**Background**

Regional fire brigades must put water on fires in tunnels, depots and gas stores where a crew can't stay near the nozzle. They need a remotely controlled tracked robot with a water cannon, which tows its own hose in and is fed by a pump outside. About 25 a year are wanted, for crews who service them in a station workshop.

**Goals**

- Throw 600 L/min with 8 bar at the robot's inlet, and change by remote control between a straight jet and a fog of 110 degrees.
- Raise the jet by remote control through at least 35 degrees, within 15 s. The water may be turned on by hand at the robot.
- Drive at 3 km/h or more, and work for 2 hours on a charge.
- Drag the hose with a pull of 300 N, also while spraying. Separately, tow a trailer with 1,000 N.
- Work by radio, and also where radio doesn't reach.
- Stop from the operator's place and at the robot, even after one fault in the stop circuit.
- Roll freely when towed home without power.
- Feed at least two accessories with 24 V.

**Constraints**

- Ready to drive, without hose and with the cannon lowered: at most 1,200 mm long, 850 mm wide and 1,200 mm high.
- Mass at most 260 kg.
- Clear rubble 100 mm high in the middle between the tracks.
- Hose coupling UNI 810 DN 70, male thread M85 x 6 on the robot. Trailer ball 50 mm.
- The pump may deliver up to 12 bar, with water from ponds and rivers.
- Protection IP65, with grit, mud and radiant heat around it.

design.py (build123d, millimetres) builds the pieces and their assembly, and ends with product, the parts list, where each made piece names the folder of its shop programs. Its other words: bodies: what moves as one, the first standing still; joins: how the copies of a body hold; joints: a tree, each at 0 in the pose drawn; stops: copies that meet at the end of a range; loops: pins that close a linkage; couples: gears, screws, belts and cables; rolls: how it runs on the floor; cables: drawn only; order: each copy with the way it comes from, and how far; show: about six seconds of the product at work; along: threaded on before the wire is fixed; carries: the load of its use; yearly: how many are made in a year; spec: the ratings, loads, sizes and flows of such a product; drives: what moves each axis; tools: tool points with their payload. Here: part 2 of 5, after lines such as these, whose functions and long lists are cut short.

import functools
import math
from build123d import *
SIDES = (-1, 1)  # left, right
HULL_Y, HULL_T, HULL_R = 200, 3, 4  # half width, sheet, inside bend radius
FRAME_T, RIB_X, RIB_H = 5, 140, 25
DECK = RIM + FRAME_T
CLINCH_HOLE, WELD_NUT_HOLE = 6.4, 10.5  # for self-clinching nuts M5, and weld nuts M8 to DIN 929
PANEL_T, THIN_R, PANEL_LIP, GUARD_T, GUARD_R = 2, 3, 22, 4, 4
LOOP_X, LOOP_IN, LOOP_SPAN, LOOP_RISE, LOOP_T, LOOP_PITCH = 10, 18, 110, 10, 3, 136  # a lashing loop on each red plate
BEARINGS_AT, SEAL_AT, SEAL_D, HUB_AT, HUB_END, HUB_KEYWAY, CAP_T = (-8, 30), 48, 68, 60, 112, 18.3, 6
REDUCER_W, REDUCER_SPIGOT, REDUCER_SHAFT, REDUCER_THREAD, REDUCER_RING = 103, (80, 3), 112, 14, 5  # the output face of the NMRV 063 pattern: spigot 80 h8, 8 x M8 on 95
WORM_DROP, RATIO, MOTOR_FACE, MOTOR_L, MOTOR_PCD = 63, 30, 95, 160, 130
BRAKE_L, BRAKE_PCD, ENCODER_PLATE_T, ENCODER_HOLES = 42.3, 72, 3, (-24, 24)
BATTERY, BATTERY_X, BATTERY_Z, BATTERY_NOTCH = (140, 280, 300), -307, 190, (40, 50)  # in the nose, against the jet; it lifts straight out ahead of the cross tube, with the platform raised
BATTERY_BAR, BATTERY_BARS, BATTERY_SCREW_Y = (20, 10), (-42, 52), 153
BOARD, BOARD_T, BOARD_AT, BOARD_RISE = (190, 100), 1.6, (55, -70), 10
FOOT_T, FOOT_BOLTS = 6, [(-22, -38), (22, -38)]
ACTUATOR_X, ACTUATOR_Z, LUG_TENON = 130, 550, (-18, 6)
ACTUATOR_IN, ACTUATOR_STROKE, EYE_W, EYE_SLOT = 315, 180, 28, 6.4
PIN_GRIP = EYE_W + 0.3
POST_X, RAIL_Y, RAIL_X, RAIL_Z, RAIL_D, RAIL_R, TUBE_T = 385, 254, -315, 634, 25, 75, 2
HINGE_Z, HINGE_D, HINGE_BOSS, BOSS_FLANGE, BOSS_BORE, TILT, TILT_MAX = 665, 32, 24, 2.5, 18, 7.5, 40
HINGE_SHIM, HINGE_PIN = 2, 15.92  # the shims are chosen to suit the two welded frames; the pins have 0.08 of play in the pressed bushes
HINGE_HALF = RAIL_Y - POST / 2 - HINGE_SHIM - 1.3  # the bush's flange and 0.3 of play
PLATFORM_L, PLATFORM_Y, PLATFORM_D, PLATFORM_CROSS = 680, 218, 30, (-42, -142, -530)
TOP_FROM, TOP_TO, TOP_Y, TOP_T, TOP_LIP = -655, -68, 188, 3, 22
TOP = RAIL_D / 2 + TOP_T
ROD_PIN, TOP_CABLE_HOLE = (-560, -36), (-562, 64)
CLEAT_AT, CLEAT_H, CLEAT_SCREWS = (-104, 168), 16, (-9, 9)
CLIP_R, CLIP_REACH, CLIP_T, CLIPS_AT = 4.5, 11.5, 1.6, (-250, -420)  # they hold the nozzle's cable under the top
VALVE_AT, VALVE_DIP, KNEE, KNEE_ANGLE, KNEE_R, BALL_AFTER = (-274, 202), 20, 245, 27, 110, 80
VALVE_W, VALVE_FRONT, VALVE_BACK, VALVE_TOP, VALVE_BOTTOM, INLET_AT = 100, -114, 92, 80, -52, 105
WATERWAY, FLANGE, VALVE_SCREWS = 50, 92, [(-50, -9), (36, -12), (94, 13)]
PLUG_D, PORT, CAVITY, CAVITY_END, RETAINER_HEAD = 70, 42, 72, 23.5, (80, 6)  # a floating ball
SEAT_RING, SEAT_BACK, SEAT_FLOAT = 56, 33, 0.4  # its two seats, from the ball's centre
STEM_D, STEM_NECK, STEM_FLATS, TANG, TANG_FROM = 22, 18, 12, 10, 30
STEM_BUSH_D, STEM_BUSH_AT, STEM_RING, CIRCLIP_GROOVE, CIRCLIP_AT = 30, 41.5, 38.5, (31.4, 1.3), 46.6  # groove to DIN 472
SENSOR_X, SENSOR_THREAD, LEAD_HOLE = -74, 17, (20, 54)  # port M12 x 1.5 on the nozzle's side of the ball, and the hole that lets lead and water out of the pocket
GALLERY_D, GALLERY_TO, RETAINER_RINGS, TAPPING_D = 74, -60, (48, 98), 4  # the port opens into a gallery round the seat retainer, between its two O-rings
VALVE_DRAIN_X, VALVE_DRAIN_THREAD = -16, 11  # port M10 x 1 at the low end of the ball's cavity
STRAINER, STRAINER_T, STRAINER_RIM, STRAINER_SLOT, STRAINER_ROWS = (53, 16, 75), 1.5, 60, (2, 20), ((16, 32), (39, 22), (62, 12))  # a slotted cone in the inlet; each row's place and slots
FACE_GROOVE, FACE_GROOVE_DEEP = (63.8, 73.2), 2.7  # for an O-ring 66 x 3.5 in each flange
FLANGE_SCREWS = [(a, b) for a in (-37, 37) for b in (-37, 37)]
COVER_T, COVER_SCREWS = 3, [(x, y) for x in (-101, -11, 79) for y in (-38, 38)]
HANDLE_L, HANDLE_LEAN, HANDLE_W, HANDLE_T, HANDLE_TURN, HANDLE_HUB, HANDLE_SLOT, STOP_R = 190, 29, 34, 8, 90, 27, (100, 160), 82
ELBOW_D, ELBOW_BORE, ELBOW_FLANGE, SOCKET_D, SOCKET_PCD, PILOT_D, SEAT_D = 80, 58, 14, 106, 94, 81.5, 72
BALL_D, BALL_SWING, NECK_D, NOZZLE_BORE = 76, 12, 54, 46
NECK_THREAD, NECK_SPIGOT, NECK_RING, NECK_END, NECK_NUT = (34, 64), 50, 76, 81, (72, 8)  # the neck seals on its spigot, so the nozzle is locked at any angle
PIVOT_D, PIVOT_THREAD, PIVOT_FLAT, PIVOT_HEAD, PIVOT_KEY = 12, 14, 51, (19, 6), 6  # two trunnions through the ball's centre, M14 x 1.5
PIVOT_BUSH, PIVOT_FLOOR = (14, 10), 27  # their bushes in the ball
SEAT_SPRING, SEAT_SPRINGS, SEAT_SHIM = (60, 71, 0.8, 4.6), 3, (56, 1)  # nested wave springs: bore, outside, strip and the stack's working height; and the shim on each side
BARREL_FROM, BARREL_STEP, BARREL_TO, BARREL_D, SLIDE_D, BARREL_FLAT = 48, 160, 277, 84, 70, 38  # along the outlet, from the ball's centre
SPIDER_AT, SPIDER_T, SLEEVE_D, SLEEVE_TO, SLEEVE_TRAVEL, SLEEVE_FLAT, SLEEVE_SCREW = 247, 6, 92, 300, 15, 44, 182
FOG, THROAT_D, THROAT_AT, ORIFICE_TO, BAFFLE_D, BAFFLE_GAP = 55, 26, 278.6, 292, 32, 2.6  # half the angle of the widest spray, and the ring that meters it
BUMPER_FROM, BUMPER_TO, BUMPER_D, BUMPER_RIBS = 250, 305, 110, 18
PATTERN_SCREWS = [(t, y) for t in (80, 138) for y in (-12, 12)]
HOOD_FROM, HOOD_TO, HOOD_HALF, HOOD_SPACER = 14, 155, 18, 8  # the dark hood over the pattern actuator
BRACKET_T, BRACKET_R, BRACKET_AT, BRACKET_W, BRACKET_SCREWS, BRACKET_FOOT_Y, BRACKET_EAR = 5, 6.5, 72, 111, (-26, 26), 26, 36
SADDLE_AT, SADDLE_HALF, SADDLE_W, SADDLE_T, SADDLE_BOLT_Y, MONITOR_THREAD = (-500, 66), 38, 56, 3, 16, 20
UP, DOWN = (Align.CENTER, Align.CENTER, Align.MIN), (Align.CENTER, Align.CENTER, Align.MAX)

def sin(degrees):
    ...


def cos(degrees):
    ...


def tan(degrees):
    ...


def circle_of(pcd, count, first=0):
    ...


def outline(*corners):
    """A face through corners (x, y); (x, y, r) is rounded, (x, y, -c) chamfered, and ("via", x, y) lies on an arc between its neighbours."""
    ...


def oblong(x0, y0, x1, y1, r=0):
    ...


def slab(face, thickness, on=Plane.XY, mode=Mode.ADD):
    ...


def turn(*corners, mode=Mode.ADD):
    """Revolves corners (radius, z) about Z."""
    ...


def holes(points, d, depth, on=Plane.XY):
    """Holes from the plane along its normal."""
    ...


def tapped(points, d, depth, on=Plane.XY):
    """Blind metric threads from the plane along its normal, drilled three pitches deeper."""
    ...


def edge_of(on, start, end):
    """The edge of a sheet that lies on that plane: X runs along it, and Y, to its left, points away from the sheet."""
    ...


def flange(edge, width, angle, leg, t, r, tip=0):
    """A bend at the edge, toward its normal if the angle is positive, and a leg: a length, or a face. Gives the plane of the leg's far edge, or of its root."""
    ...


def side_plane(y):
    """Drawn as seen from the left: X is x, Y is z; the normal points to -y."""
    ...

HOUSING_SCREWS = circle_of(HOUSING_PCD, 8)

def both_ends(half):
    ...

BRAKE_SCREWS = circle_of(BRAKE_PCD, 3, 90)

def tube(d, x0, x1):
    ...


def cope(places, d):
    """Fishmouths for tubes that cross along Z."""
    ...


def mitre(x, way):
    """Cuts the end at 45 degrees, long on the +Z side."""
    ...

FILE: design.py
def make_front_cross_tube():
    with BuildPart() as cross:
        tube(RAIL_D, 6 - RAIL_Y, RAIL_Y - 6)
        cope((-RAIL_Y, RAIL_Y), RAIL_D)
    return cross.part


def make_hinge_tube():
    with BuildPart() as hinge:
        tube(HINGE_D, BOSS_FLANGE - HINGE_HALF, HINGE_HALF - BOSS_FLANGE)
    return hinge.part


def make_hinge_boss():  # for a flanged bush 16 x 18 x 17; both are reamed in line after welding
    with BuildPart() as boss:
        turn((BOSS_BORE / 2, 0, -0.5), (HINGE_D / 2, 0, -0.5), (HINGE_D / 2, -BOSS_FLANGE), (HINGE_D / 2 - TUBE_T - 0.1, -BOSS_FLANGE), (HINGE_D / 2 - TUBE_T - 0.1, -HINGE_BOSS, -1), (BOSS_BORE / 2, -HINGE_BOSS))
    return boss.part


def make_hinge_pin():
    with BuildPart() as pin:
        turn((0, 4), (12, 4, -1), (12, 0), (HINGE_PIN / 2, 0), (HINGE_PIN / 2, -52, -1), (0, -52))
    return pin.part


def make_platform_side():
    with BuildPart() as side:
        tube(PLATFORM_D, 8, PLATFORM_L + PLATFORM_D / 2)
        cope([0], HINGE_D)
        mitre(PLATFORM_L, 1)
    return side.part


def make_platform_front():
    with BuildPart() as front:
        tube(PLATFORM_D, -PLATFORM_Y - PLATFORM_D / 2, PLATFORM_Y + PLATFORM_D / 2)
        for s in SIDES:
            mitre(s * PLATFORM_Y, s)
    return front.part


def make_platform_cross_tube():
    with BuildPart() as cross:
        tube(RAIL_D, 10 - PLATFORM_Y, PLATFORM_Y - 10)
        cope((-PLATFORM_Y, PLATFORM_Y), PLATFORM_D)
    return cross.part


BRACKET_DROP = (VALVE_AT[1] + BRACKET_AT * sin(VALVE_DIP) - TOP) / cos(VALVE_DIP)  # from the waterway down the bracket's back to the platform
BRACKET_HEEL = VALVE_AT[0] + BRACKET_AT * cos(VALVE_DIP) + BRACKET_DROP * sin(VALVE_DIP)
MONITOR_BOLTS = [(BRACKET_HEEL + 26, s * BRACKET_FOOT_Y) for s in SIDES] + [(SADDLE_AT[0], s * SADDLE_BOLT_Y) for s in SIDES]
CLIP_SCREWS = [(x, TOP_CABLE_HOLE[1] + CLIP_REACH) for x in CLIPS_AT]
CLEAT_HOLES = [(CLEAT_AT[0] + x, s * CLEAT_AT[1]) for s in SIDES for x in CLEAT_SCREWS]


def make_platform_top():
    """A plate with a lip all round, which is left out where the cross tubes pass."""
    bend = HULL_R + TOP_T
    x0, x1, y = TOP_FROM + bend, TOP_TO - bend, TOP_Y - bend
    stops = [x0 + 3, PLATFORM_CROSS[2] - 15, PLATFORM_CROSS[2] + 15, PLATFORM_CROSS[1] - 15, PLATFORM_CROSS[1] + 15, x1 - 3]
    with BuildPart() as top:
        slab(oblong(x0, -y, x1, y), TOP_T)
        lips = [((x0, 3 - y), (x0, y - 3)), ((x1, y - 3), (x1, 3 - y))]
        lips += [((a, s * y), (b, s * y))[::s] for a, b in zip(stops[::2], stops[1::2]) for s in SIDES]
        for start, end in lips:
            flange(edge_of(Plane.XY, start, end), math.dist(start, end), -90, TOP_LIP - bend, TOP_T, HULL_R, tip=2)
        holes(MONITOR_BOLTS, 9, TOP_T)
        holes([TOP_CABLE_HOLE], 14, TOP_T)
        holes(CLIP_SCREWS, 5.5, TOP_T)
        holes(CLEAT_HOLES, 4.5, TOP_T)
    return top.part


def make_platform_lug():
    x, z = ROD_PIN
    back = PLATFORM_CROSS[2] - RAIL_D / 2
    with BuildPart() as lug:
        slab(outline((x - 40, RAIL_D / 2), (x - 9, z - 13, 12), (x + 12, z - 13, 12), (back, -8), (back, RAIL_D / 2)), FOOT_T)
        holes([ROD_PIN], 10.2, FOOT_T)
    return lug.part


def make_actuator_lug():
    sole, (near, far) = DECK - ACTUATOR_Z, LUG_TENON
    with BuildPart() as lug:
        slab(outline((-28, sole), (-12, 13, 12), (12, 13, 12), (26, sole), (far, sole), (far, sole - FRAME_T + 1), (near, sole - FRAME_T + 1), (near, sole)), FOOT_T)
        holes([(0, 0)], 10.2, FOOT_T)
    return lug.part


def make_actuator_pin():  # groove to DIN 6799
    with BuildPart() as pin:
        turn((0, 4), (8, 4, -1), (8, 0), (4.99, 0), (4.99, -PIN_GRIP), (4, -PIN_GRIP), (4, -PIN_GRIP - 1.1), (4.99, -PIN_GRIP - 1.1), (4.99, -PIN_GRIP - 4.5, -0.8), (0, -PIN_GRIP - 4.5))
    return pin.part


# Monitor; the valve's pieces lie about the handle's pivot, X toward the hose


def make_rear_bracket():
    """A leaning channel: its web is drawn about the waterway, with a seat for the valve, two cheeks whose ears flank it, and a foot."""
    web, bend = Plane((BRACKET_AT - BRACKET_T, 0, 0), (0, 1, 0), (1, 0, 0)), BRACKET_R + BRACKET_T
    half, top = BRACKET_W / 2 - bend, VALVE_BOTTOM - bend
    low = BRACKET_T / cos(VALVE_DIP) + BRACKET_R * tan(45 - VALVE_DIP / 2) - BRACKET_DROP
    tall, deep = top - low - 8, 44
    with BuildPart() as bracket:
        slab(oblong(-half, low, half, top), BRACKET_T, web)
        seat = flange(edge_of(web, (3 - half, top), (half - 3, top)), 2 * half - 6, -90, 36, BRACKET_T, BRACKET_R, tip=5)
        holes([(half - 3 + y, -18) for y in BRACKET_SCREWS], 9, BRACKET_T, seat)
        foot = flange(edge_of(web, (half - 3, low), (3 - half, low)), 2 * half - 6, 90 - VALVE_DIP, 38, BRACKET_T, BRACKET_R, tip=8)
        toe = 26 + BRACKET_T * tan(VALVE_DIP) - BRACKET_R * tan(45 - VALVE_DIP / 2)
        holes([(half - 3 + s * BRACKET_FOOT_Y, toe - 38) for s in SIDES], 9, BRACKET_T, foot)
        sole = top - 4 + BRACKET_DROP - bend * tan(VALVE_DIP) - 0.3  # the cheeks reach down to the platform
        cheek = [(0, 0), (tall, 0), (sole - 8 * tan(VALVE_DIP), 8, 3), (sole - deep * tan(VALVE_DIP), deep, 4), (-BRACKET_EAR, deep, 8), (-BRACKET_EAR, 12, 8), (0, 7, 3)]
        flange(edge_of(web, (half, top - 4), (half, low + 4)), tall, -90, outline(*cheek), BRACKET_T, BRACKET_R)
        flange(edge_of(web, (-half, low + 4), (-half, top - 4)), tall, -90, outline(*[(tall - c[0], *c[1:]) for c in cheek]), BRACKET_T, BRACKET_R)
    return bracket.part


def make_front_bracket():
    half, rise = SADDLE_HALF + 0.2 - HULL_R, SADDLE_AT[1] - TOP - SADDLE_T - HULL_R
    with BuildPart() as bracket:
        slab(oblong(-SADDLE_W / 2, -half, SADDLE_W / 2, half), SADDLE_T)
        holes([(0, s * SADDLE_BOLT_Y) for s in SIDES], 9, SADDLE_T)
        for s in SIDES:
            cheek = flange(edge_of(Plane.XY, (-s * SADDLE_W / 2, s * half), (s * SADDLE_W / 2, s * half)), SADDLE_W, 90, rise + 20, SADDLE_T, HULL_R, tip=10)
            holes([(SADDLE_W / 2, -20)], 9, SADDLE_T, cheek)
    return bracket.part


INLET_FACE = Plane((INLET_AT, 0, 0), (0, 1, 0), (cos(VALVE_DIP), 0, -sin(VALVE_DIP)))
HANDLE_STOPS = [(STOP_R * sin(a) + w * cos(a), STOP_R * cos(a) - w * sin(a)) for a, w in ((HANDLE_LEAN, HANDLE_W / 2 + 5), (HANDLE_LEAN - HANDLE_TURN, -HANDLE_W / 2 - 5))]
VALVE_EDGE, POCKET, POCKET_DEEP = 4, (-94, -31, 72, 31, 11), 30
VALVE_SEAT_X = BRACKET_AT - BRACKET_T - BRACKET_R - 18


def valve_outline():
    nose = (INLET_AT + 50 * sin(VALVE_DIP), 50 * cos(VALVE_DIP))
    return outline((VALVE_FRONT, VALVE_BOTTOM, 5), (INLET_AT + VALVE_BOTTOM * tan(VALVE_DIP), VALVE_BOTTOM, 5), (*nose, 5), (VALVE_BACK, nose[1] + (nose[0] - VALVE_BACK) * tan(VALVE_DIP), 11), (VALVE_BACK, VALVE_TOP, 5), (VALVE_FRONT, VALVE_TOP, 5))


def valve_bore():
    """Half the section along the waterway, as (radius, x): for the retainer, the ball and the rear seat."""
    head, seat = VALVE_FRONT + RETAINER_HEAD[1], SEAT_BACK + SEAT_FLOAT
    return [(RETAINER_HEAD[0] / 2, VALVE_FRONT), (RETAINER_HEAD[0] / 2, head), (GALLERY_D / 2, head, -1.2), (GALLERY_D / 2, GALLERY_TO), (CAVITY / 2, GALLERY_TO + 3),
            (CAVITY / 2, CAVITY_END), (SEAT_RING / 2 + 0.05, CAVITY_END, -0.5), (SEAT_RING / 2 + 0.05, seat), (PORT / 2, seat)]


WATERWAY_FROM, POCKET_FLOOR = SEAT_BACK + 6, VALVE_TOP - POCKET_DEEP
VALVE_SIDES = (side_plane(VALVE_W / 2), -side_plane(-VALVE_W / 2))  # right and left, both facing inward


def on_side(k, points):
    return [(x, -z if k else z) for x, z in points]


def make_valve_body():
    top, floor, half = both_ends(VALVE_TOP)[1], both_ends(POCKET_FLOOR)[1], VALVE_W / 2
    stem = outline((0, TANG_FROM), (STEM_D / 2, TANG_FROM), (STEM_D / 2, STEM_BUSH_AT - 1), (STEM_D / 2 + 1, STEM_BUSH_AT), (STEM_BUSH_D / 2, STEM_BUSH_AT), (STEM_BUSH_D / 2, half), (0, half))
    with BuildPart() as body:
        slab(valve_outline(), VALVE_W, side_plane(half))
        sides = body.faces().sort_by(Axis.Y)
        fillet(sides[0].edges() + sides[-1].edges(), VALVE_EDGE)
        revolve(Plane((0, 0, 0), (0, 0, 1), (0, 1, 0)) * outline((0, VALVE_FRONT), *valve_bore(), (PORT / 2, WATERWAY_FROM), (0, WATERWAY_FROM)), Axis.X, mode=Mode.SUBTRACT)
        holes([(0, 0)], WATERWAY, 100, Plane.YZ.offset(WATERWAY_FROM))
        for k, side in enumerate(VALVE_SIDES):
            revolve(stem.rotate(Axis.X, 180 * k), Axis.Y, mode=Mode.SUBTRACT)
            holes([(0, 0)], *CIRCLIP_GROOVE, side.offset(half - CIRCLIP_AT - CIRCLIP_GROOVE[1]))
            tapped(on_side(k, HANDLE_STOPS), 6, 12, side)
            tapped(on_side(k, VALVE_SCREWS), 5, 8, side)
        slab(oblong(*POCKET), POCKET_DEEP, top, Mode.SUBTRACT)  # for the pressure transmitter
        holes([(SENSOR_X, 0)], 12, SENSOR_THREAD, floor)
        holes([(VALVE_DRAIN_X, 0)], 10, VALVE_DRAIN_THREAD, Plane.XY.offset(VALVE_BOTTOM))
        holes([(VALVE_DRAIN_X, 0)], 9, -VALVE_BOTTOM, Plane.XY.offset(VALVE_BOTTOM))
        holes([LEAD_HOLE], 8, POCKET[0] + POCKET[4] - VALVE_FRONT, Plane.YZ.offset(VALVE_FRONT))
        tapped(COVER_SCREWS, 4, 9, top)
        tapped(FLANGE_SCREWS, 6, 13, Plane.YZ.offset(VALVE_FRONT))
        tapped(FLANGE_SCREWS, 6, 13, -INLET_FACE)
        tapped([(VALVE_SEAT_X, y) for y in BRACKET_SCREWS], 8, MONITOR_THREAD, Plane.XY.offset(VALVE_BOTTOM))
    return body.part


def make_valve_cover():
    with BuildPart() as cover:
        slab(oblong(VALVE_FRONT - 3, -VALVE_W / 2 + 2, VALVE_BACK + 2, VALVE_W / 2 - 2, 8), COVER_T)
        holes(COVER_SCREWS, 4.5, COVER_T)
    return cover.part


PLUG_HALF, STEM_THREAD = VALVE_W / 2 + 0.5, 13
STEM_END = PLUG_HALF + HANDLE_T - 0.3
RING_GROOVES = {2: (2.7, 1.6), 3.5: (4.8, 2.9)}  # width and depth, by the O-ring's cord


def groove(r, z, cord=3.5):
    """For an O-ring in a bore of that radius."""
    wide, deep = RING_GROOVES[cord]
    return [(r - 0.03, z - wide / 2), (r - deep, z - wide / 2), (r - deep, z + wide / 2), (r - 0.03, z + wide / 2)]


def on_plug(r):
    return r, math.sqrt((PLUG_D / 2) ** 2 - r**2)


def make_valve_plug():
    """A ball about its port. Shut, it covers the seats' bores by 16 degrees, and slides on the stems' tangs against the front seat."""
    r, z = on_plug(PORT / 2 + 1)
    with BuildPart() as plug:
        turn((PORT / 2, -z, -0.4), (r, -z), ("via", PLUG_D / 2, 0), (r, z), (PORT / 2, z, -0.4))
        with Locations(*[(0, s * (TANG_FROM + 5), 0) for s in SIDES]):
            Box(PLUG_D, 10, TANG + 0.2, mode=Mode.SUBTRACT)
    return plug.part


def make_valve_seat():
    """The O-ring in its back seals it and presses it on the ball with about 600 N, and lets the PTFE grow when it is warm. At 8 bar the handle takes 9 N m, or 47 N."""
    lip, step = on_plug(25.5), SEAT_BACK - 1.6
    with BuildPart() as seat:
        turn(on_plug(PORT / 2), ("via", *on_plug(23)), lip, (SEAT_RING / 2, lip[1], -0.4), (SEAT_RING / 2, step), (24.9, step), (24.9, SEAT_BACK), (PORT / 2, SEAT_BACK))
    return seat.part


def rim_planes(count, r, z):
    """Planes that face inward from a rim, for radial holes such as a hook spanner's."""
    return [Plane((x, y, z), z_dir=(-x, -y, 0)) for x, y in circle_of(2 * r, count, 45)]


TAPPINGS, TAPPING_DEEP = rim_planes(4, CAVITY / 2, -SENSOR_X), 14


def make_seat_retainer():
    """It carries the front seat, and widens the waterway to the elbow, whose flange clamps its head. Four holes lead the nozzle's pressure to the transmitter;
    the inner O-ring shuts them off from the ball's cavity, and is the smaller, so that it passes the port untouched."""
    r, wide, end, floor = CAVITY / 2, GALLERY_D / 2, -VALVE_FRONT, SEAT_BACK + SEAT_FLOAT
    head, neck, (inner, outer) = RETAINER_HEAD[0] / 2 - 0.1, end - RETAINER_HEAD[1], RETAINER_RINGS
    with BuildPart() as retainer:
        turn((SEAT_RING / 2 + 0.05, CAVITY_END, -0.5), (r - 0.03, CAVITY_END, -1), *groove(r, inner), (r - 0.03, outer - 10), (wide - 0.03, outer - 8), *groove(wide, outer), (wide - 0.03, neck), (head, neck), (head, end, -0.5),
             (ELBOW_BORE / 2, end), (PORT / 2, floor + 6), (PORT / 2, floor), (SEAT_RING / 2 + 0.05, floor))
        for rim in TAPPINGS:
            holes([(0, 0)], TAPPING_D, TAPPING_DEEP, rim)
    return retainer.part


def make_valve_stem():
    """Along its axis from the ball's centre. Its neck runs in the bush, on which its shoulder bears against the water; its head stays 0.2 clear of the body."""
    r, shoulder, neck = STEM_D / 2, STEM_BUSH_AT - 0.1, STEM_NECK / 2
    head, (wide, deep) = r - 0.2, RING_GROOVES[2]
    with BuildPart() as stem:
        turn((0, TANG_FROM + 0.3), (head, TANG_FROM + 0.3, -1), (head, shoulder), (neck, shoulder), (neck, STEM_END, -0.5), (0, STEM_END))
        turn((r - deep, STEM_RING - wide / 2), (r, STEM_RING - wide / 2), (r, STEM_RING + wide / 2), (r - deep, STEM_RING + wide / 2), mode=Mode.SUBTRACT)
        for s in SIDES:
            slab(oblong(s * TANG / 2, -r, s * STEM_D, r), PLUG_D / 2 + 0.5, mode=Mode.SUBTRACT)
            slab(oblong(s * STEM_FLATS / 2, -r, s * STEM_D, r), HANDLE_T, Plane.XY.offset(PLUG_HALF), Mode.SUBTRACT)
        tapped([(0, 0)], 6, STEM_THREAD, both_ends(STEM_END)[1])
    return stem.part


def make_stem_bush():
    """Acetal, under a circlip. A push of 200 N across the handle loads it with 5 MPa, and the water at 12 bar with 4."""
    bore, outside = STEM_NECK / 2 + 0.05, STEM_BUSH_D / 2 - 0.03
    with BuildPart() as bush:
        turn((bore, STEM_BUSH_AT, -0.4), (outside, STEM_BUSH_AT, -0.5), (outside, CIRCLIP_AT), (bore, CIRCLIP_AT))
    return bush.part


def make_handle_arm():
    half = HANDLE_W / 2
    root = math.sqrt(HANDLE_HUB**2 - half**2)
    with BuildPart() as arm:
        slab(outline((-half, root), ("via", 0, -HANDLE_HUB), (half, root), (half, STOP_R + 10), (14, HANDLE_L), ("via", 0, HANDLE_L + 14), (-14, HANDLE_L), (-half, STOP_R + 10)), HANDLE_T)
        with BuildSketch() as openings:
            Circle(STEM_NECK / 2 + 0.1)
            Rectangle(STEM_FLATS + 0.2, 2 * STEM_NECK, rotation=HANDLE_LEAN, mode=Mode.INTERSECT)
            with Locations((0, sum(HANDLE_SLOT) / 2)):
                SlotCenterToCenter(HANDLE_SLOT[1] - HANDLE_SLOT[0], 12, rotation=90)
        extrude(openings.sketch, amount=HANDLE_T, mode=Mode.SUBTRACT)
        holes([(0, HANDLE_L)], 8.4, HANDLE_T)
    return arm.part


GRIP_GROOVES, GRIP_THREAD = [16 * k for k in range(-2, 3)], 20


def make_handle_grip():
    with BuildPart() as grip:
        turn((0, -PLUG_HALF), (14, -PLUG_HALF, -1), *[c for z in GRIP_GROOVES for c in ((14, z - 2), (12, z - 2), (12, z + 2), (14, z + 2))], (14, PLUG_HALF, -1), (0, PLUG_HALF))
        for end in both_ends(PLUG_HALF):
            tapped([(0, 0)], 8, GRIP_THREAD, end)
    return grip.part


def face_groove(on):
    with BuildSketch(on) as ring:
        Circle(FACE_GROOVE[1] / 2)
        Circle(FACE_GROOVE[0] / 2, mode=Mode.SUBTRACT)
    extrude(ring.sketch, amount=FACE_GROOVE_DEEP, mode=Mode.SUBTRACT)


INLET_FLANGE, INLET_NECK, INLET_THREAD, INLET_L = 10, 77, 54, 80


def inlet_blank():
    with BuildPart() as blank:
        turn((27, STRAINER_T, -0.5), (STRAINER_RIM / 2, STRAINER_T), (STRAINER_RIM / 2, 0), (60, 0), (60, INLET_FLANGE), (INLET_NECK / 2, INLET_FLANGE), (INLET_NECK / 2, INLET_THREAD), (42.5, INLET_THREAD), (42.5, INLET_L, -3.5), (32, INLET_L, -0.5), (27, 30))
    return blank.part


def make_inlet():  # male thread UNI 810 DN 70, M85 x 6
    with BuildPart() as inlet:
        add(inlet_blank())
        Box(FLANGE, FLANGE, INLET_L, align=UP, mode=Mode.INTERSECT)
        holes(FLANGE_SCREWS, 6.6, INLET_FLANGE)
        face_groove(Plane.XY)
    return inlet.part


def make_strainer():
    """Its rim is clamped under the inlet, and it points at the hose, so that it is rinsed with the hose off. Its slots pass only what the nozzle's ring of 2.6 passes,
    have ten times the ring's area, and cost 0.15 bar."""
    (base, tip, long), t, rim = STRAINER, STRAINER_T, STRAINER_RIM / 2 - 0.2
    with BuildPart() as strainer:
        turn((base / 2 - t, 0), (rim, 0), (rim, t), (base / 2, t), (tip / 2, long), (0, long), (0, long - t), (tip / 2 - t + 0.3, long - t))
        for z, count in STRAINER_ROWS:
            with Locations((0, 0, z)):
                with PolarLocations(base / 2 - (base - tip) / 2 * z / long, count):
                    Box(8, *STRAINER_SLOT, mode=Mode.SUBTRACT)
    return strainer.part


ELBOW_FACE = VALVE_FRONT
OUTLET = Plane((-KNEE - BALL_AFTER * cos(KNEE_ANGLE), 0, BALL_AFTER * sin(KNEE_ANGLE)), (sin(KNEE_ANGLE), 0, cos(KNEE_ANGLE)), (-cos(KNEE_ANGLE), 0, sin(KNEE_ANGLE)))
SOCKET_FACE, SOCKET_LEAD, PILOT_FLOOR, SEAT_FROM, SEAT_TO = -10, 1, -24, -33, -12.6
SPRING_AT = SEAT_FROM - SEAT_SHIM[1] - SEAT_SPRING[3]
SOCKET_FLOOR = SPRING_AT - SEAT_SHIM[1]
SOCKET_SCREWS = circle_of(SOCKET_PCD, 6)
SADDLE = ((SADDLE_AT[0] - VALVE_AT[0]) * cos(VALVE_DIP) + (SADDLE_AT[1] - VALVE_AT[1]) * sin(VALVE_DIP), (SADDLE_AT[1] - VALVE_AT[1]) * cos(VALVE_DIP) - (SADDLE_AT[0] - VALVE_AT[0]) * sin(VALVE_DIP))


def elbow_pipe(d, start, end):
    """A round bar along the elbow, from x = start to so far past the ball's centre."""
    tip = OUTLET.from_local_coords((0, 0, end))
    with BuildPart() as pipe:
        with BuildLine(Plane.XZ) as path:
            FilletPolyline((start, 0), (-KNEE, 0), (tip.X, tip.Z), radius=KNEE_R)
        with BuildSketch(Plane.YZ.offset(start)):
            Circle(d / 2)
        sweep(path=path.line)
    return pipe.part


def elbow_casting(stock):
    """The outside as cast, parted on y = 0, with stock on the faces that are machined."""
    front = SOCKET_FACE + stock
    with BuildPart() as casting:
        add(elbow_pipe(ELBOW_D, ELBOW_FACE - 5, SOCKET_FACE - 12))
        with BuildSketch(Plane.XZ) as section:
            add(oblong(ELBOW_FACE - ELBOW_FLANGE - 0.5, -FLANGE / 2 - 1, ELBOW_FACE + 1 + stock, FLANGE / 2 + 1))
        extrude(section.sketch, amount=FLANGE / 2, both=True, taper=1.1)
        fillet(casting.edges(Select.NEW), 3)
        with BuildSketch(Plane.XZ) as foot:
            with Locations(Location(SADDLE, -VALVE_DIP) * Pos(0, 14)):
                SlotCenterToCenter(28, 30, rotation=90)
        extrude(foot.sketch, amount=SADDLE_HALF + stock, both=True, taper=1.5)
        fillet(casting.edges(Select.NEW), 2)
        socket = outline((0, -52), (ELBOW_D / 2 - 1, -52), (SOCKET_D / 2, -30, 8), (SOCKET_D / 2, front + 2), (0, front + 2))
        revolve(OUTLET.location * (Plane.XZ * socket), Axis(OUTLET.origin, OUTLET.z_dir))
        fillet(casting.edges(Select.NEW), 8)
        for s in SIDES:  # draft on the socket's face
            split(bisect_by=Plane(OUTLET.from_local_coords((0, 0, front + 1.2)), z_dir=OUTLET.z_dir + Vector(0, s * tan(1.2), 0)), keep=Keep.BOTTOM)
    return casting.part


def make_elbow():
    face = Plane(OUTLET.from_local_coords((0, 0, SOCKET_FACE)), OUTLET.x_dir, -OUTLET.z_dir)
    with BuildPart() as elbow:
        add(elbow_casting(0))
        split(bisect_by=Plane.YZ.offset(ELBOW_FACE), keep=Keep.BOTTOM)
        holes([(0, 0)], SOCKET_D + 2, 5, -face)
        add(elbow_pipe(ELBOW_BORE, ELBOW_FACE + 5, 10), mode=Mode.SUBTRACT)
        holes([(0, 0)], PILOT_D, SOCKET_FACE - PILOT_FLOOR, face)
        holes([(0, 0)], SEAT_D, SOCKET_FACE - SOCKET_FLOOR, face)
        with Locations(face.offset(SOCKET_FACE - PILOT_FLOOR)):
            Cone(SEAT_D / 2 + SOCKET_LEAD, SEAT_D / 2, SOCKET_LEAD, align=UP, mode=Mode.SUBTRACT)  # leads the O-ring in
        tapped(SOCKET_SCREWS, 5, 12, face)
        holes(FLANGE_SCREWS, 6.6, ELBOW_FLANGE + 2, Plane.YZ.offset(ELBOW_FACE - ELBOW_FLANGE - 2))
        face_groove(-Plane.YZ.offset(ELBOW_FACE))
        tapped([SADDLE], 8, MONITOR_THREAD, side_plane(SADDLE_HALF))
        tapped([(SADDLE[0], -SADDLE[1])], 8, MONITOR_THREAD, -side_plane(-SADDLE_HALF))
    return elbow.part


# Outlet and nozzle, about the ball's centre, Z along the jet and X up


def on_ball(z, play=0):
    return math.sqrt((BALL_D / 2 + play) ** 2 - z**2), z


BALL_RING, BALL_GROOVE, TAIL_RING, SEAT_LIP = -18, (-19.6, -14.6, 73), -29, -24.5  # the O-ring on the ball, its groove, the O-ring in the elbow, and where the seat's face ends

def make_ball_seat():
    """It floats in the elbow, and three wave springs press it on the ball with 1,000 N; its two O-rings are nearly of a size, so 8 bar add only 350 N.
    The outlet then holds 14 N m dry, against the nozzle's 7, and nods at 8 bar with 22 N m, which is 80 N at the bumper."""
    (back, front, floor), nose, step = BALL_GROOVE, PILOT_D / 2 - 0.25, PILOT_FLOOR + 1
    tail = [(r - 0.05 * (r > SEAT_D / 2 - 1), z) for r, z in groove(SEAT_D / 2, TAIL_RING, 2)]
    with BuildPart() as seat:
        turn((tail[0][0], SEAT_FROM, -0.8), *tail, (tail[0][0], step), (nose, step, -0.5), (nose, SEAT_TO), on_ball(SEAT_TO), ("via", *on_ball(SEAT_TO - 1)), on_ball(front), (floor / 2, front), (floor / 2, back),
             on_ball(back), ("via", *on_ball(back - 2)), on_ball(SEAT_LIP), (on_ball(SEAT_LIP)[0], SEAT_FROM))
    return seat.part


CLAMP_FROM, CLAMP_TOP, CLAMP_LIP, CLAMP_END, CLAMP_PLAY = SOCKET_FACE - 2, 14, 20, 24, 0.5


def make_ball_clamp():
    """Six screws hold it metal to metal on the elbow. It carries the ball by the two trunnions and doesn't touch it; the neck meets its lip at each end of the swing."""
    lip, pilot = on_ball(CLAMP_LIP, CLAMP_PLAY), PILOT_D / 2 - 0.05
    with BuildPart() as clamp:
        turn(on_ball(0, CLAMP_PLAY), (BALL_D / 2 + CLAMP_PLAY, CLAMP_FROM, -0.5), (pilot, CLAMP_FROM, -0.5), (pilot, SOCKET_FACE), (SOCKET_D / 2, SOCKET_FACE), (SOCKET_D / 2, CLAMP_TOP, -1.5), (41.5, CLAMP_TOP),
             (38, CLAMP_END), (lip[0], CLAMP_END), lip, ("via", *on_ball(10, CLAMP_PLAY)))
        for s in SIDES:
            slab(oblong(-20, s * PIVOT_FLAT, 20, s * SOCKET_D), CLAMP_END - CLAMP_FROM, Plane.XY.offset(CLAMP_FROM), Mode.SUBTRACT)
        holes(SOCKET_SCREWS, 5.5, CLAMP_TOP - SOCKET_FACE, Plane.XY.offset(SOCKET_FACE))
        holes([(0, 0)], PIVOT_THREAD, SOCKET_D, side_plane(SOCKET_D / 2))
    return clamp.part


PIVOT_RELIEF, PIVOT_SHOULDER, PIVOT_TIP = -2.5, BALL_D / 2 + CLAMP_PLAY - PIVOT_FLAT, PIVOT_FLOOR + 0.5 - PIVOT_FLAT


def make_pivot_screw():  # male thread M14 x 1.5
    """A trunnion. Water and spring load each with 2.0 kN at 8 bar, which is 17 MPa in its bush, and with 4.2 kN at the test's 18 bar."""
    journal, r, (head, high) = PIVOT_D / 2 - 0.03, PIVOT_THREAD / 2, PIVOT_HEAD
    with BuildPart() as screw:
        turn((0, PIVOT_TIP), (journal, PIVOT_TIP, -0.8), (journal, PIVOT_SHOULDER), (r, PIVOT_SHOULDER + 1), (r, PIVOT_RELIEF), (PIVOT_D / 2, PIVOT_RELIEF), (PIVOT_D / 2, 0), (head / 2, 0), (head / 2, high, -1), (0, high))
        holes([(0, 0)], PIVOT_KEY, high, both_ends(high)[1])
        hexagon(PIVOT_KEY + 0.1, 1.5, high, Mode.SUBTRACT)
    return screw.part


def make_outlet_ball():  # male thread M54 x 2
    mouth, neck, spigot = -on_ball(PORT / 2 + 2)[0], on_ball(NECK_D / 2)[0], NECK_SPIGOT / 2
    with BuildPart() as ball:
        turn((PORT / 2, mouth, -0.5), on_ball(mouth), ("via", BALL_D / 2, 0), on_ball(neck), (NECK_D / 2, NECK_THREAD[1], -1.3), (spigot - 0.03, NECK_THREAD[1]), *groove(spigot, NECK_RING, 2),
             (spigot - 0.03, NECK_END, -0.8), (PORT / 2, NECK_END))
        for s in SIDES:
            holes([(0, 0)], PIVOT_BUSH[0], BALL_D / 2, Plane((0, s * PIVOT_FLOOR, 0), z_dir=(0, s, 0)))
    return ball.part


NUT_HOLES, ORIFICE_HOLES = rim_planes(4, NECK_NUT[0] / 2, BARREL_FROM - NECK_NUT[1] / 2), rim_planes(2, 33.5, BARREL_TO + 6)


def make_neck_nut():  # female thread M54 x 2; it locks the nozzle with its actuator on top
    z = BARREL_FROM - NECK_NUT[1]
    with BuildPart() as nut:
        turn((NECK_D / 2, z), (NECK_NUT[0] / 2, z, -0.5), (NECK_NUT[0] / 2, BARREL_FROM, -0.5), (NECK_D / 2, BARREL_FROM))
        for rim in NUT_HOLES:
            holes([(0, 0)], 4, 4, rim)
    return nut.part


BARREL_RING, BARREL_RELIEF, ORIFICE_THREAD = 212, (66, 70), (BARREL_TO - 17, BARREL_TO - 4)


def make_nozzle_barrel():  # female threads M54 x 2 and M58 x 1.5; the counterbore clears the run-out of the orifice's thread
    r, slide, bore, (near, far) = BARREL_D / 2, SLIDE_D / 2, NOZZLE_BORE / 2, BARREL_RELIEF
    with BuildPart() as barrel:
        turn((NECK_D / 2, BARREL_FROM), (r, BARREL_FROM, -4), (r, BARREL_STEP, -1), (slide - 0.03, BARREL_STEP), *groove(slide, BARREL_RING), (slide - 0.03, BARREL_TO, -1.5),
             (29.3, BARREL_TO), (29.3, ORIFICE_THREAD[1]), (29, ORIFICE_THREAD[1]), (29, ORIFICE_THREAD[0] - 4), (28.2, ORIFICE_THREAD[0] - 4), (28.2, SPIDER_AT), (bore, SPIDER_AT),
             (bore, NECK_END + 3), (NECK_SPIGOT / 2, NECK_END + 3), (NECK_SPIGOT / 2, far, -1), (NECK_D / 2 + 0.3, far), (NECK_D / 2 + 0.3, near), (NECK_D / 2, near))
        slab(oblong(BARREL_FLAT, -r, r, r), BARREL_STEP, mode=Mode.SUBTRACT)  # seat of the pattern actuator
        tapped([(y, t) for t, y in PATTERN_SCREWS], 4, 9, Plane((BARREL_FLAT, 0, 0), (0, -1, 0), (-1, 0, 0)))
    return barrel.part


def make_nozzle_spider():
    with BuildPart() as spider:
        with BuildSketch():
            Circle(28)
            Circle(NOZZLE_BORE / 2, mode=Mode.SUBTRACT)
            Circle(10)
            with PolarLocations(16, 3):
                Rectangle(18, 6)
            Circle(5.25, mode=Mode.SUBTRACT)
        extrude(amount=SPIDER_T)
    return spider.part


SPIDER_TO = SPIDER_AT + SPIDER_T
BAFFLE = THROAT_AT + (BAFFLE_D - THROAT_D) / 2 / tan(FOG) + BAFFLE_GAP / sin(FOG)


def on_fog(z):
    """The cone along which the sheet of water leaves: orifice, sleeve and bumper lie on it while the sleeve is back."""
    return THROAT_D / 2 + (z - THROAT_AT) * tan(FOG), z


def make_nozzle_orifice():  # male thread M58 x 1.5; it clamps the spider
    start = ORIFICE_THREAD[0]
    with BuildPart() as orifice:
        turn((NOZZLE_BORE / 2, SPIDER_TO), (28, SPIDER_TO, -0.5), (28, start - 1), (29, start), (29, BARREL_TO + 0.5), (33.5, BARREL_TO + 0.5), (33.5, ORIFICE_TO, -0.5),
             on_fog(ORIFICE_TO), on_fog(THROAT_AT), (THROAT_D / 2, THROAT_AT - 4))
        for rim in ORIFICE_HOLES:
            holes([(0, 0)], 5, 5, rim)
    return orifice.part


def make_nozzle_stem():
    """Its baffle leaves a ring of 274 mm2. With 8 bar at the inlet and 7 here, that is 600 L/min at 37 m/s, and 375 N of reaction."""
    r = BAFFLE_D / 2
    with BuildPart() as stem:
        turn((0, SPIDER_AT - 15), (5, SPIDER_AT - 15, -1), (5, SPIDER_TO), (7, SPIDER_TO), (7, BAFFLE - (r - 7) * tan(20), 3), (r, BAFFLE), (r, BAFFLE + 4, -1), (0, BAFFLE + 4))
    return stem.part


SLEEVE_GROOVES, SLEEVE_MOUTH = (208, 218, 228), THROAT_AT + (SLIDE_D - THROAT_D) / 2 / tan(FOG)


def make_spray_sleeve():
    """Back, it lets the sheet pass as a fog of 110 degrees; run out, its bore turns the sheet into a straight jet."""
    r = SLEEVE_D / 2
    with BuildPart() as sleeve:
        turn((SLIDE_D / 2, BARREL_STEP, -1), (r, BARREL_STEP, -3), *[c for z in SLEEVE_GROOVES for c in ((r, z - 2), (r - 1.5, z - 2), (r - 1.5, z + 2), (r, z + 2))], (r, SLEEVE_TO, -0.5), on_fog(SLEEVE_TO), on_fog(SLEEVE_MOUTH))
        slab(oblong(SLEEVE_FLAT, -r, r, r), SLEEVE_SCREW + 14, mode=Mode.SUBTRACT)
        holes([(0, SLEEVE_SCREW)], 6, r, Plane.YZ)
    return sleeve.part


def make_nozzle_bumper():
    r, inner, lip = BUMPER_D / 2, SLEEVE_D / 2 + 0.1, on_fog(SLEEVE_TO + 0.8)
    with BuildPart() as bumper:
        turn((inner, BUMPER_FROM), (r, BUMPER_FROM), (r - 0.7, BUMPER_TO, 2.5), on_fog(BUMPER_TO), lip, (lip[0], SLEEVE_TO), (inner, SLEEVE_TO))
        with BuildSketch(Plane.XY.offset(lip[1])) as teeth:  # they break the sheet up and fill the cone
            with PolarLocations(48.5, BUMPER_RIBS, 180 / BUMPER_RIBS):
                Rectangle(6, 5)
        extrude(teeth.sketch, amount=BUMPER_TO - lip[1], taper=4)
        holes(circle_of(BUMPER_D + 3, BUMPER_RIBS), 9, BUMPER_TO)
    return bumper.part


def make_actuator_hood():
    """It keeps the fire's glow off the pattern actuator, and its tail covers the ball; X runs along the jet. The right cheek stops short for the cable."""
    long, t = HOOD_TO - HOOD_FROM - 3, PANEL_T
    with BuildPart() as hood:
        slab(oblong(HOOD_FROM, -HOOD_HALF, HOOD_TO, HOOD_HALF), t)
        holes(PATTERN_SCREWS, 4.5, t)
        flange(edge_of(Plane.XY, (HOOD_FROM + 3, HOOD_HALF), (HOOD_TO, HOOD_HALF)), long, -90, outline((0, 0), (long, 0), (long, 32, 6), (34, 32, 10), (0, 14, 4)), t, THIN_R)
        flange(edge_of(Plane.XY, (HOOD_TO, -HOOD_HALF), (PATTERN_FROM - 6, -HOOD_HALF)), HOOD_TO - PATTERN_FROM + 6, -90, 32, t, THIN_R, tip=6)
        tail = flange(edge_of(Plane.XY, (HOOD_FROM, 3 - HOOD_HALF), (HOOD_FROM, HOOD_HALF - 3)), 2 * HOOD_HALF - 6, -30, 24, t, THIN_R)
        flange(tail, 2 * HOOD_HALF - 6, 45, 34, t, THIN_R, tip=10)
    return hood.part


# Standard parts

HEXAGON = {4: (7, 2.8, 3.2, 5), 5: (8, 3.5, 4.7, 6.2), 8: (13, 5.3, 6.8, 9.2), 10: (16, 6.4, 8.4, 11.4), 12: (18, 7.5, 10.8, 14), 16: (24, 10, 14.8, 19)}  # across flats, head, nut, lock nut
BUTTON = {3: (5.7, 1.65), 4: (7.6, 2.2), 5: (9.5, 2.75), 6: (10.5, 3.3), 8: (14, 4.4)}
CAP = {3: 5.5, 4: 7, 5: 8.5, 6: 10, 8: 13}


def hexagon(across, z0, z1, mode=Mode.ADD):
    with BuildSketch(Plane.XY.offset(z0)) as flats:
        RegularPolygon(across / 2, 6, major_radius=False)
    extrude(flats.sketch, amount=z1 - z0, mode=mode)


@functools.cache
def make_hex_bolt(d, length):  # ISO 4017
    with BuildPart() as bolt:
        hexagon(HEXAGON[d][0], 0, HEXAGON[d][1])
        Cylinder(d / 2, length, align=DOWN)
    return bolt.part


@functools.cache
def make_cap_screw(d, length):  # ISO 4762
    with BuildPart() as screw:
        turn((0, -length), (d / 2, -length), (d / 2, 0), (CAP[d] / 2, 0), (CAP[d] / 2, d, -0.1 * d), (0, d))
        hexagon(0.8 * d, 0.45 * d, d, Mode.SUBTRACT)
    return screw.part


@functools.cache
def make_button_screw(d, length):  # ISO 7380
    head, high = BUTTON[d]
    with BuildPart() as screw:
        turn((0, -length), (d / 2, -length), (d / 2, 0), (head / 2, 0), (head / 2, 0.15 * high), ("via", 0.38 * head, 0.68 * high), (0.22 * head, high), (0, high))
        hexagon(0.6 * d, 0.35 * high, high, Mode.SUBTRACT)
    return screw.part


def make_countersunk_screw(d, length):  # ISO 10642
    with BuildPart() as screw:
        turn((0, -length), (d / 2, -length), (d / 2, -0.62 * d), (1.12 * d, 0), (0, 0))
        hexagon(0.66 * d, -0.4 * d, 0, Mode.SUBTRACT)
    return screw.part


def make_set_screw(d, length):  # ISO 4026
    with BuildPart() as screw:
        Cylinder(d / 2, length, align=DOWN)
        hexagon(d / 2, -d / 2, 0, Mode.SUBTRACT)
    return screw.part


@functools.cache
def make_lock_nut(d):  # ISO 7040
    across, _, high, whole = HEXAGON[d]
    with BuildPart() as nut:
        hexagon(across, 0, high)
        Cylinder(0.47 * across, whole, align=UP)
        holes([(0, 0)], d, whole)
    return nut.part


@functools.cache
def make_thin_nut(d, across, high):
    with BuildPart() as nut:
        hexagon(across, 0, high)
        holes([(0, 0)], d, high)
    return nut.part


@functools.cache
def make_clinch_nut():  # M5; its body stands on the sheet
    with BuildPart() as nut:
        turn((2.5, -0.9), (CLINCH_HOLE / 2, -0.9), (CLINCH_HOLE / 2, 0), (4.35, 0), (4.35, 2), (2.5, 2))
    return nut.part


BLIND_SHANK, BLIND_THREAD = 1.4, 6.8


@functools.cache
def make_blind_nut():  # M5, self-clinching and closed, so that no water follows its screw
    floor = BLIND_THREAD - BLIND_SHANK
    with BuildPart() as nut:
        turn((2.5, -BLIND_SHANK), (CLINCH_HOLE / 2, -BLIND_SHANK), (CLINCH_HOLE / 2, 0), (4, 0), (4, 9.8, -0.6), (0, 9.8), (0, floor + 3), (2.1, floor + 1.8), (2.1, floor), (2.5, floor))
    return nut.part


def make_weld_nut():  # DIN 929, M8
    with BuildPart() as nut:
        hexagon(14, 0, 6.5)
        Cylinder(WELD_NUT_HOLE / 2 - 0.05, 0.9, align=DOWN)
        holes([(0, 0)], 8, 8, Plane.XY.offset(-1))
    return nut.part


def make_cable_clip():  # about its screw, with the cable along Y
    with BuildPart() as clip:
        slab(oblong(-CLIP_REACH, -6, 6, 6), CLIP_T)
        with Locations(side_plane(0).location * Pos(-CLIP_REACH, CLIP_R)):
            Cylinder(CLIP_R, 12)
            Cylinder(3, 12, mode=Mode.SUBTRACT)
        holes([(0, 0)], 5.3, CLIP_T)
    return clip.part


@functools.cache
def make_ring(bore, outside, width):
    """A washer, a flat seal, or a ring of a bearing."""
    with BuildPart() as ring:
        Cylinder(outside / 2, width, align=UP)
        holes([(0, 0)], bore, width)
    return ring.part


def make_o_ring(bore, cord):
    with BuildPart() as ring:
        Torus((bore + cord) / 2, cord / 2)
    return ring.part


def make_wave_spring():  # four waves, squeezed by 2.2; the stack is drawn 0.3 into the seat's shim
    bore, outside, t, high = SEAT_SPRING
    rise = (high + 0.3 - SEAT_SPRINGS * t) / 2
    edges = [Edge.make_spline([(d / 2 * cos(a), d / 2 * sin(a), rise * (1 + cos(4 * a))) for a in range(0, 360, 9)], periodic=True) for d in (bore, outside)]
    with BuildPart() as spring:
        extrude(Face.make_surface_from_curves(*edges), amount=t, dir=(0, 0, 1))
    return spring.part


def make_drain_valve():  # drawn shut
    with BuildPart() as valve:
        turn((2.5, -9), (5, -9, -0.6), (5, 0), (5.5, 0), (5.5, 14, -1), (2, 14), (2, 7), (0, 7), (0, 0), (2.5, 0))
        hexagon(14, 0, 7)
    return valve.part


def make_shaft_seal():  # 40 x 68 x 7, with a dust lip
    r = SEAL_D / 2
    with BuildPart() as seal:
        turn((r - 0.8, 0), (r, 0.7), (r, 6.3), (r - 0.8, 7), (r - 2.8, 7), (r - 3, 2), (23.3, 2), (22, 3), (22.3, 6.6), (21.6, 6.6), (20, 5), (21.4, 2), (20, 0.7), (20, 0.3), (21.5, 0))
    return seal.part


def make_circlip():  # DIN 471, 30 x 1.5
    with BuildPart() as clip:
        with BuildSketch():
            with Locations((0, 0.7)):
                Circle(17.1)
            with Locations((0, -16)):
                Rectangle(12.2, 6)
            Circle(14.3, mode=Mode.SUBTRACT)
            Rectangle(4.2, 25, align=(Align.CENTER, Align.MAX), mode=Mode.SUBTRACT)
            with Locations((-4.1, -16.8), (4.1, -16.8)):
                Circle(1, mode=Mode.SUBTRACT)
        extrude(amount=1.5)
    return clip.part


def make_bore_circlip():  # DIN 472, 30 x 1.2
    with BuildPart() as clip:
        with BuildSketch():
            Circle(CIRCLIP_GROOVE[0] / 2)
            with Locations((0, -0.6)):
                Circle(13.3, mode=Mode.SUBTRACT)
            with Locations((0, -12.6)):
                Rectangle(13, 3.2)
            Rectangle(5.5, 20, align=(Align.CENTER, Align.MAX), mode=Mode.SUBTRACT)
            with Locations((-4.7, -12.4), (4.7, -12.4)):
                Circle(1, mode=Mode.SUBTRACT)
        extrude(amount=1.2)
    return clip.part


def make_rivet():  # closed blind rivet 4 x 8, as set
    with BuildPart() as rivet:
        turn((0, -8), (2, -8, -0.5), (2.8, -HULL_T - 1.5), (2.05, -HULL_T), (2.05, 0), (4, 0), (4, 0.5), ("via", 2.7, 1.3), (1.1, 1.7), (1.1, 0.5), (0, 0.5))
    return rivet.part


def make_lashing_loop():
    foot, top = LOOP_PITCH / 2 + 8, LOOP_RISE + LOOP_T
    half = [(foot, 0), (foot, LOOP_T), (LOOP_SPAN / 2 + LOOP_T, LOOP_T, 1), (LOOP_SPAN / 2 + LOOP_T, top, 4)]
    under = [(LOOP_SPAN / 2, LOOP_RISE, 1), (LOOP_SPAN / 2, 0, 4)]
    with BuildPart() as loop:
        slab(outline(*half, *[(-c[0], *c[1:]) for c in (under + half)[::-1]], *under), 14, side_plane(7))
        holes([(s * LOOP_PITCH / 2, 0) for s in SIDES], 5.5, LOOP_T)
    return loop.part


def make_cleat():
    half = [(20, 0), (14, 9, 3), (33, CLEAT_H, 1), (33, CLEAT_H + 5, 2), (15, CLEAT_H)]
    with BuildPart() as cleat:
        slab(outline(*half, *[(-c[0], *c[1:]) for c in half[::-1]]), 12, side_plane(6))
        holes([(x, 0) for x in CLEAT_SCREWS], 4.5, CLEAT_H)
    return cleat.part


def make_e_clip():  # DIN 6799, 8
    with BuildPart() as clip:
        add(make_ring(8, 16, 1))
        slab(oblong(0, -3.3, 9, 3.3), 1, mode=Mode.SUBTRACT)
    return clip.part


def make_key(length):  # DIN 6885 A, 8 x 7
    with BuildPart() as key:
        with BuildSketch():
            SlotOverall(length, 8)
        extrude(amount=7)
    return key.part


def make_flanged_bush():  # 16 x 18 x 17
    with BuildPart() as bush:
        turn((8.02, 1), (12, 1), (12, 0), (9.02, 0), (9.02, -16, -0.5), (8.02, -16))
    return bush.part


def make_standoff():  # M3 x 10, male and female
    with BuildPart() as standoff:
        hexagon(5.5, 0, BOARD_RISE)
        Cylinder(1.5, 6, align=DOWN)
        holes([(0, 0)], 3, 6, both_ends(BOARD_RISE)[1])
    return standoff.part


def make_eye_bolt():  # DIN 580, M10
    with BuildPart() as eye:
        turn((0, -17), (5, -17), (5, 0), (12.5, 0), (12.5, 4), (9, 8), (0, 8))
        with Locations((0, 0, 23)):
            Torus(17.5, 5, rotation=(90, 0, 0))
    return eye.part


def make_tow_ball():  # ISO 1103, 50
    with BuildPart() as ball:
        turn((0, -30), (8, -30), (8, 0), (23, 0), (23, 10, -1), (14, 10, 6), (14, 35.3), ("via", 25, 56), (9, 79.3), (0, 79.3))
    return ball.part


def make_tow_pin():
    with BuildPart() as pin:
        turn((0, -26), (6, -26), (6, 0), (11, 0), (11, 6), (8, 6), (8, 44), (11, 44), (11, 54, 4), (0, 54))
    return pin.part


def make_rubber_rest():  # a slit sleeve on the cross tube
    with BuildPart() as rest:
        with Locations((0, 0, -13)):
            add(make_ring(RAIL_D, 2 * (HINGE_Z - PLATFORM_D / 2 - RAIL_Z), 26))
        Box(3, 20, 26, align=(Align.CENTER, Align.MAX, Align.CENTER), mode=Mode.SUBTRACT)
    return rest.part


def make_grommet(bore, hole, sheet):
    lip = hole / 2 + 1.8
    with BuildPart() as grommet:
        turn((bore / 2, 2), (lip, 2, 1), (lip, 0), (hole / 2, 0), (hole / 2, -sheet), (lip, -sheet), (lip, -sheet - 2, 1), (bore / 2, -sheet - 2))
    return grommet.part


# Bought units of the track drive

WORM_AXIS = Plane((-MOTOR_FACE, -WORM_DROP, 0), (0, 1, 0), (1, 0, 0))
MOTOR_SCREWS = circle_of(MOTOR_PCD, 4, 45)


def make_reducer_housing():
    with BuildPart() as housing:
        slab(oblong(-72, -72, 72, 72, 30), 92, Plane.XY.offset(-46))
        Cylinder(55, REDUCER_W)
        Cylinder(REDUCER_SPIGOT[0] / 2, REDUCER_W + 2 * REDUCER_SPIGOT[1])
        with Locations(WORM_AXIS):
            Cylinder(38, MOTOR_FACE + 72, align=UP)
        slab(oblong(-54, -54, 54, 54, 8), 14, WORM_AXIS)
        for face in both_ends(REDUCER_W / 2):
            holes(HOUSING_SCREWS, 8, REDUCER_THREAD, face)
        Cylinder(20.05, REDUCER_SHAFT, mode=Mode.SUBTRACT)
        Cylinder(53, 24.6, mode=Mode.SUBTRACT)
        for d, depth in ((70, 4), (32.1, 47), (25.1, 157)):
            holes([(0, 0)], d, depth, WORM_AXIS)
        holes(MOTOR_SCREWS, 8, 14, WORM_AXIS)
    return housing.part


def make_reducer_wheel():
    half = REDUCER_SHAFT / 2
    with BuildPart() as wheel:
        turn((12.5, -half), (20, -half), (20, -12), (50, -12), (50, 12), (20, 12), (20, half), (12.5, half))
        slab(oblong(0, -4, 15.8, 4), REDUCER_SHAFT, Plane.XY.offset(-half), Mode.SUBTRACT)
    return wheel.part


def make_reducer_worm():
    with BuildPart() as worm:
        turn((9.5, 4.3), (16, 4.3), (16, 46.7), (12.5, 46.7), (12.5, 156.7), (0, 156.7), (0, 42), (9.5, 42))
        slab(oblong(0, -3, 12.3, 3), 42, mode=Mode.SUBTRACT)
    return worm.part


def make_motor_stator():
    with BuildPart() as motor:
        Cylinder(52, MOTOR_L, align=DOWN)
        with Locations((0, 0, -30)):
            with PolarLocations(52, 16, 11.25):
                Box(8, 5, MOTOR_L - 45, align=DOWN, mode=Mode.SUBTRACT)  # cooling ribs
        slab(oblong(-54, -54, 54, 54, 8), 12, Plane.XY.offset(-12))
        Cylinder(34.97, 3.5, align=UP)
        with Locations((60, 0, -75)):
            Box(30, 50, 60)  # terminal box
        turn((0, 4), (10.05, 4), (10.05, -29.7), (28.5, -29.7), (28.5, -135.3), (10.05, -135.3), (10.05, -MOTOR_L), (0, -MOTOR_L), mode=Mode.SUBTRACT)
        holes(MOTOR_SCREWS, 9, 12, Plane.XY.offset(-12))
        holes(circle_of(BRAKE_PCD, 3, 180), 4, 13, Plane.XY.offset(-MOTOR_L))
    return motor.part


def make_motor_rotor():
    with BuildPart() as rotor:
        turn((0, 40), (9.49, 40, -1), (9.49, 3), (10, 3), (10, -30), (28, -30), (28, -135), (10, -135), (10, -MOTOR_L - 5.8), (7, -MOTOR_L - 5.8), (7, -MOTOR_L - 26), (4, -MOTOR_L - 26), (4, -MOTOR_L - 60), (0, -MOTOR_L - 60))
        slab(oblong(0, -3, 12, 3), 30, Plane.XY.offset(8))  # its keys, for the worm and the brake
        slab(oblong(-9, -2.5, 0, 2.5), 16, Plane.XY.offset(-MOTOR_L - 23))
    return rotor.part


def make_brake_body():
    with BuildPart() as brake:
        turn((12.5, 0), (43.5, 0), (43.5, 5.9), (12.5, 5.9))  # flange
        turn((12.5, 12.1), (43, 12.1), (43, 17), (43.5, 17), (43.5, BRAKE_L, -0.9), (12.5, BRAKE_L))  # armature and coil
        with Locations(*BRAKE_SCREWS):
            Cylinder(4, 14, align=UP)
        with Locations((0, -45, 25)):
            Box(8, 6, 8)  # where the leads come out
        holes(BRAKE_SCREWS, 4.3, BRAKE_L)
    return brake.part


def make_brake_disc():
    with BuildPart() as disc:
        turn((7, 6), (31, 6), (31, 12), (12, 12), (12, 24), (7, 24))
        slab(oblong(-2.5, 0, 2.5, 9.3), 24, mode=Mode.SUBTRACT)
    return disc.part


def make_encoder_body():
    with BuildPart() as encoder:
        Cylinder(19, 18, align=UP)
        with BuildSketch():
            SlotOverall(58, 12)
        extrude(amount=3)
        with Locations((0, -20, 10)):
            Box(14, 8, 8)  # plug
        turn((0, 0), (4.5, 0), (4.5, 3), (15.5, 3), (15.5, 15.5), (0, 15.5), mode=Mode.SUBTRACT)
        holes([(x, 0) for x in ENCODER_HOLES], 3.4, 3)
    return encoder.part


def make_encoder_disc():
    with BuildPart() as disc:
        turn((3.99, 4), (15, 4), (15, 6), (7, 6), (7, 13), (3.99, 13))  # push-on hub
    return disc.part


# Actuators

GEARBOX_FROM, GEARBOX_TO, MOTOR_OFF = 20, 65, 46


def make_actuator_housing():
    top = ACTUATOR_IN - 26
    with BuildPart() as housing:
        with BuildSketch(Plane.XY.offset(GEARBOX_FROM)):
            with Locations((-MOTOR_OFF / 2, 0)):
                SlotCenterToCenter(MOTOR_OFF, 52)
        extrude(amount=GEARBOX_TO - GEARBOX_FROM)
        slab(outline((-14, GEARBOX_FROM), (-14, 0), ("via", 0, -14), (14, 0), (14, GEARBOX_FROM)), EYE_W, side_plane(EYE_W / 2))
        Box(30, EYE_SLOT, 32, mode=Mode.SUBTRACT)
        holes([(0, 0)], 10.2, EYE_W, side_plane(EYE_W / 2))
        turn((12.6, GEARBOX_TO), (19, GEARBOX_TO), (19, top - 14), (20.5, top - 14), (20.5, top, -1), (12.6, top))
        with Locations((-MOTOR_OFF, 0, GEARBOX_TO)):
            Cylinder(21, 92, align=UP)  # motor
        with Locations((-MOTOR_OFF, 0, GEARBOX_FROM)):
            Cylinder(6, 10, align=DOWN)  # cable gland
        with BuildSketch(Plane((-MOTOR_OFF / 2, -25, (GEARBOX_FROM + GEARBOX_TO) / 2), (1, 0, 0), (0, -1, 0))) as crank:  # hand drive, for a key 6 from the robot's right
            Circle(8)
            RegularPolygon(3, 6, major_radius=False, mode=Mode.SUBTRACT)
        extrude(crank.sketch, amount=9)
    return housing.part


def make_actuator_rod():
    with BuildPart() as rod:
        with Locations((0, 0, GEARBOX_TO)):
            Cylinder(12.5, ACTUATOR_IN - GEARBOX_TO - 22, align=UP)
        eye = side_plane(EYE_W / 2).shift_origin((0, EYE_W / 2, ACTUATOR_IN))
        slab(outline((-12.5, -22), (12.5, -22), (12.5, 0), ("via", 0, 12.5), (-12.5, 0)), EYE_W, eye)
        holes([(0, 0)], 10.2, EYE_W, eye)
        with Locations((0, 0, ACTUATOR_IN)):
            Box(30, EYE_SLOT, 36, mode=Mode.SUBTRACT)
    return rod.part


PATTERN_AXIS, PATTERN_TOP, PATTERN_FROM, PATTERN_TO, PATTERN_EYE = 55, 70, 62, 152, 62


def make_pattern_housing():
    with BuildPart() as housing:
        slab(oblong(BARREL_FLAT, -19, PATTERN_TOP, 19, 3), PATTERN_TO - PATTERN_FROM, Plane.XY.offset(PATTERN_FROM))
        with Locations((PATTERN_TOP - 6, 0, 108)):
            Cylinder(11, 46)  # motor
        with Locations((PATTERN_AXIS + 5, 0, PATTERN_FROM)):
            Cylinder(7, 16, align=DOWN)  # cable gland
        holes([(PATTERN_AXIS, 0)], 10.1, 42, Plane.XY.offset(PATTERN_TO - 42))
        holes([(y, t) for t, y in PATTERN_SCREWS], 4.5, PATTERN_TOP, Plane.YZ)
    return housing.part


def make_pattern_rod():
    with BuildPart() as rod:
        with Locations((PATTERN_AXIS, 0, SLEEVE_SCREW)):
            Cylinder(5, SLEEVE_SCREW - PATTERN_TO + 42, align=DOWN)
        slab(oblong(-8, SLEEVE_SCREW - 9, 8, SLEEVE_SCREW + 9, 3), PATTERN_EYE - SLEEVE_FLAT, Plane.YZ.offset(SLEEVE_FLAT))
        holes([(0, SLEEVE_SCREW)], 6.4, PATTERN_EYE, Plane.YZ)
    return rod.part


# Electric units

BATTERY_SCREWS = [(x, s * BATTERY_SCREW_Y) for x in BATTERY_BARS for s in SIDES]
BATTERY_POSTS, BATTERY_STEP = [(BATTERY[0] / 2 - 18, y) for y in (80, 30)], BATTERY[2] - BATTERY_NOTCH[1]  # plus and minus, in a notch of the case


def make_battery():
    x, y = BATTERY[0] / 2, BATTERY[1] / 2
    with BuildPart() as battery:
        slab(oblong(-x, -y, x, y, 8), BATTERY[2])
        slab(oblong(x - BATTERY_NOTCH[0], -y, x, y), BATTERY_NOTCH[1], Plane.XY.offset(BATTERY_STEP), Mode.SUBTRACT)
        for bar in BATTERY_BARS:
            slab(oblong(bar - 10, -BATTERY_SCREW_Y - 10, bar + 10, BATTERY_SCREW_Y + 10, 6), 4)
        holes(BATTERY_SCREWS, 9, 4)
        with Locations(*[(*post, BATTERY_STEP) for post in BATTERY_POSTS]):
            Cylinder(11, 14, align=UP)
        with Locations(*[(-BATTERY_NOTCH[0] / 2, s * 110, BATTERY[2]) for s in SIDES]):
            Box(90, 16, 10, align=UP)  # handles
    return battery.part
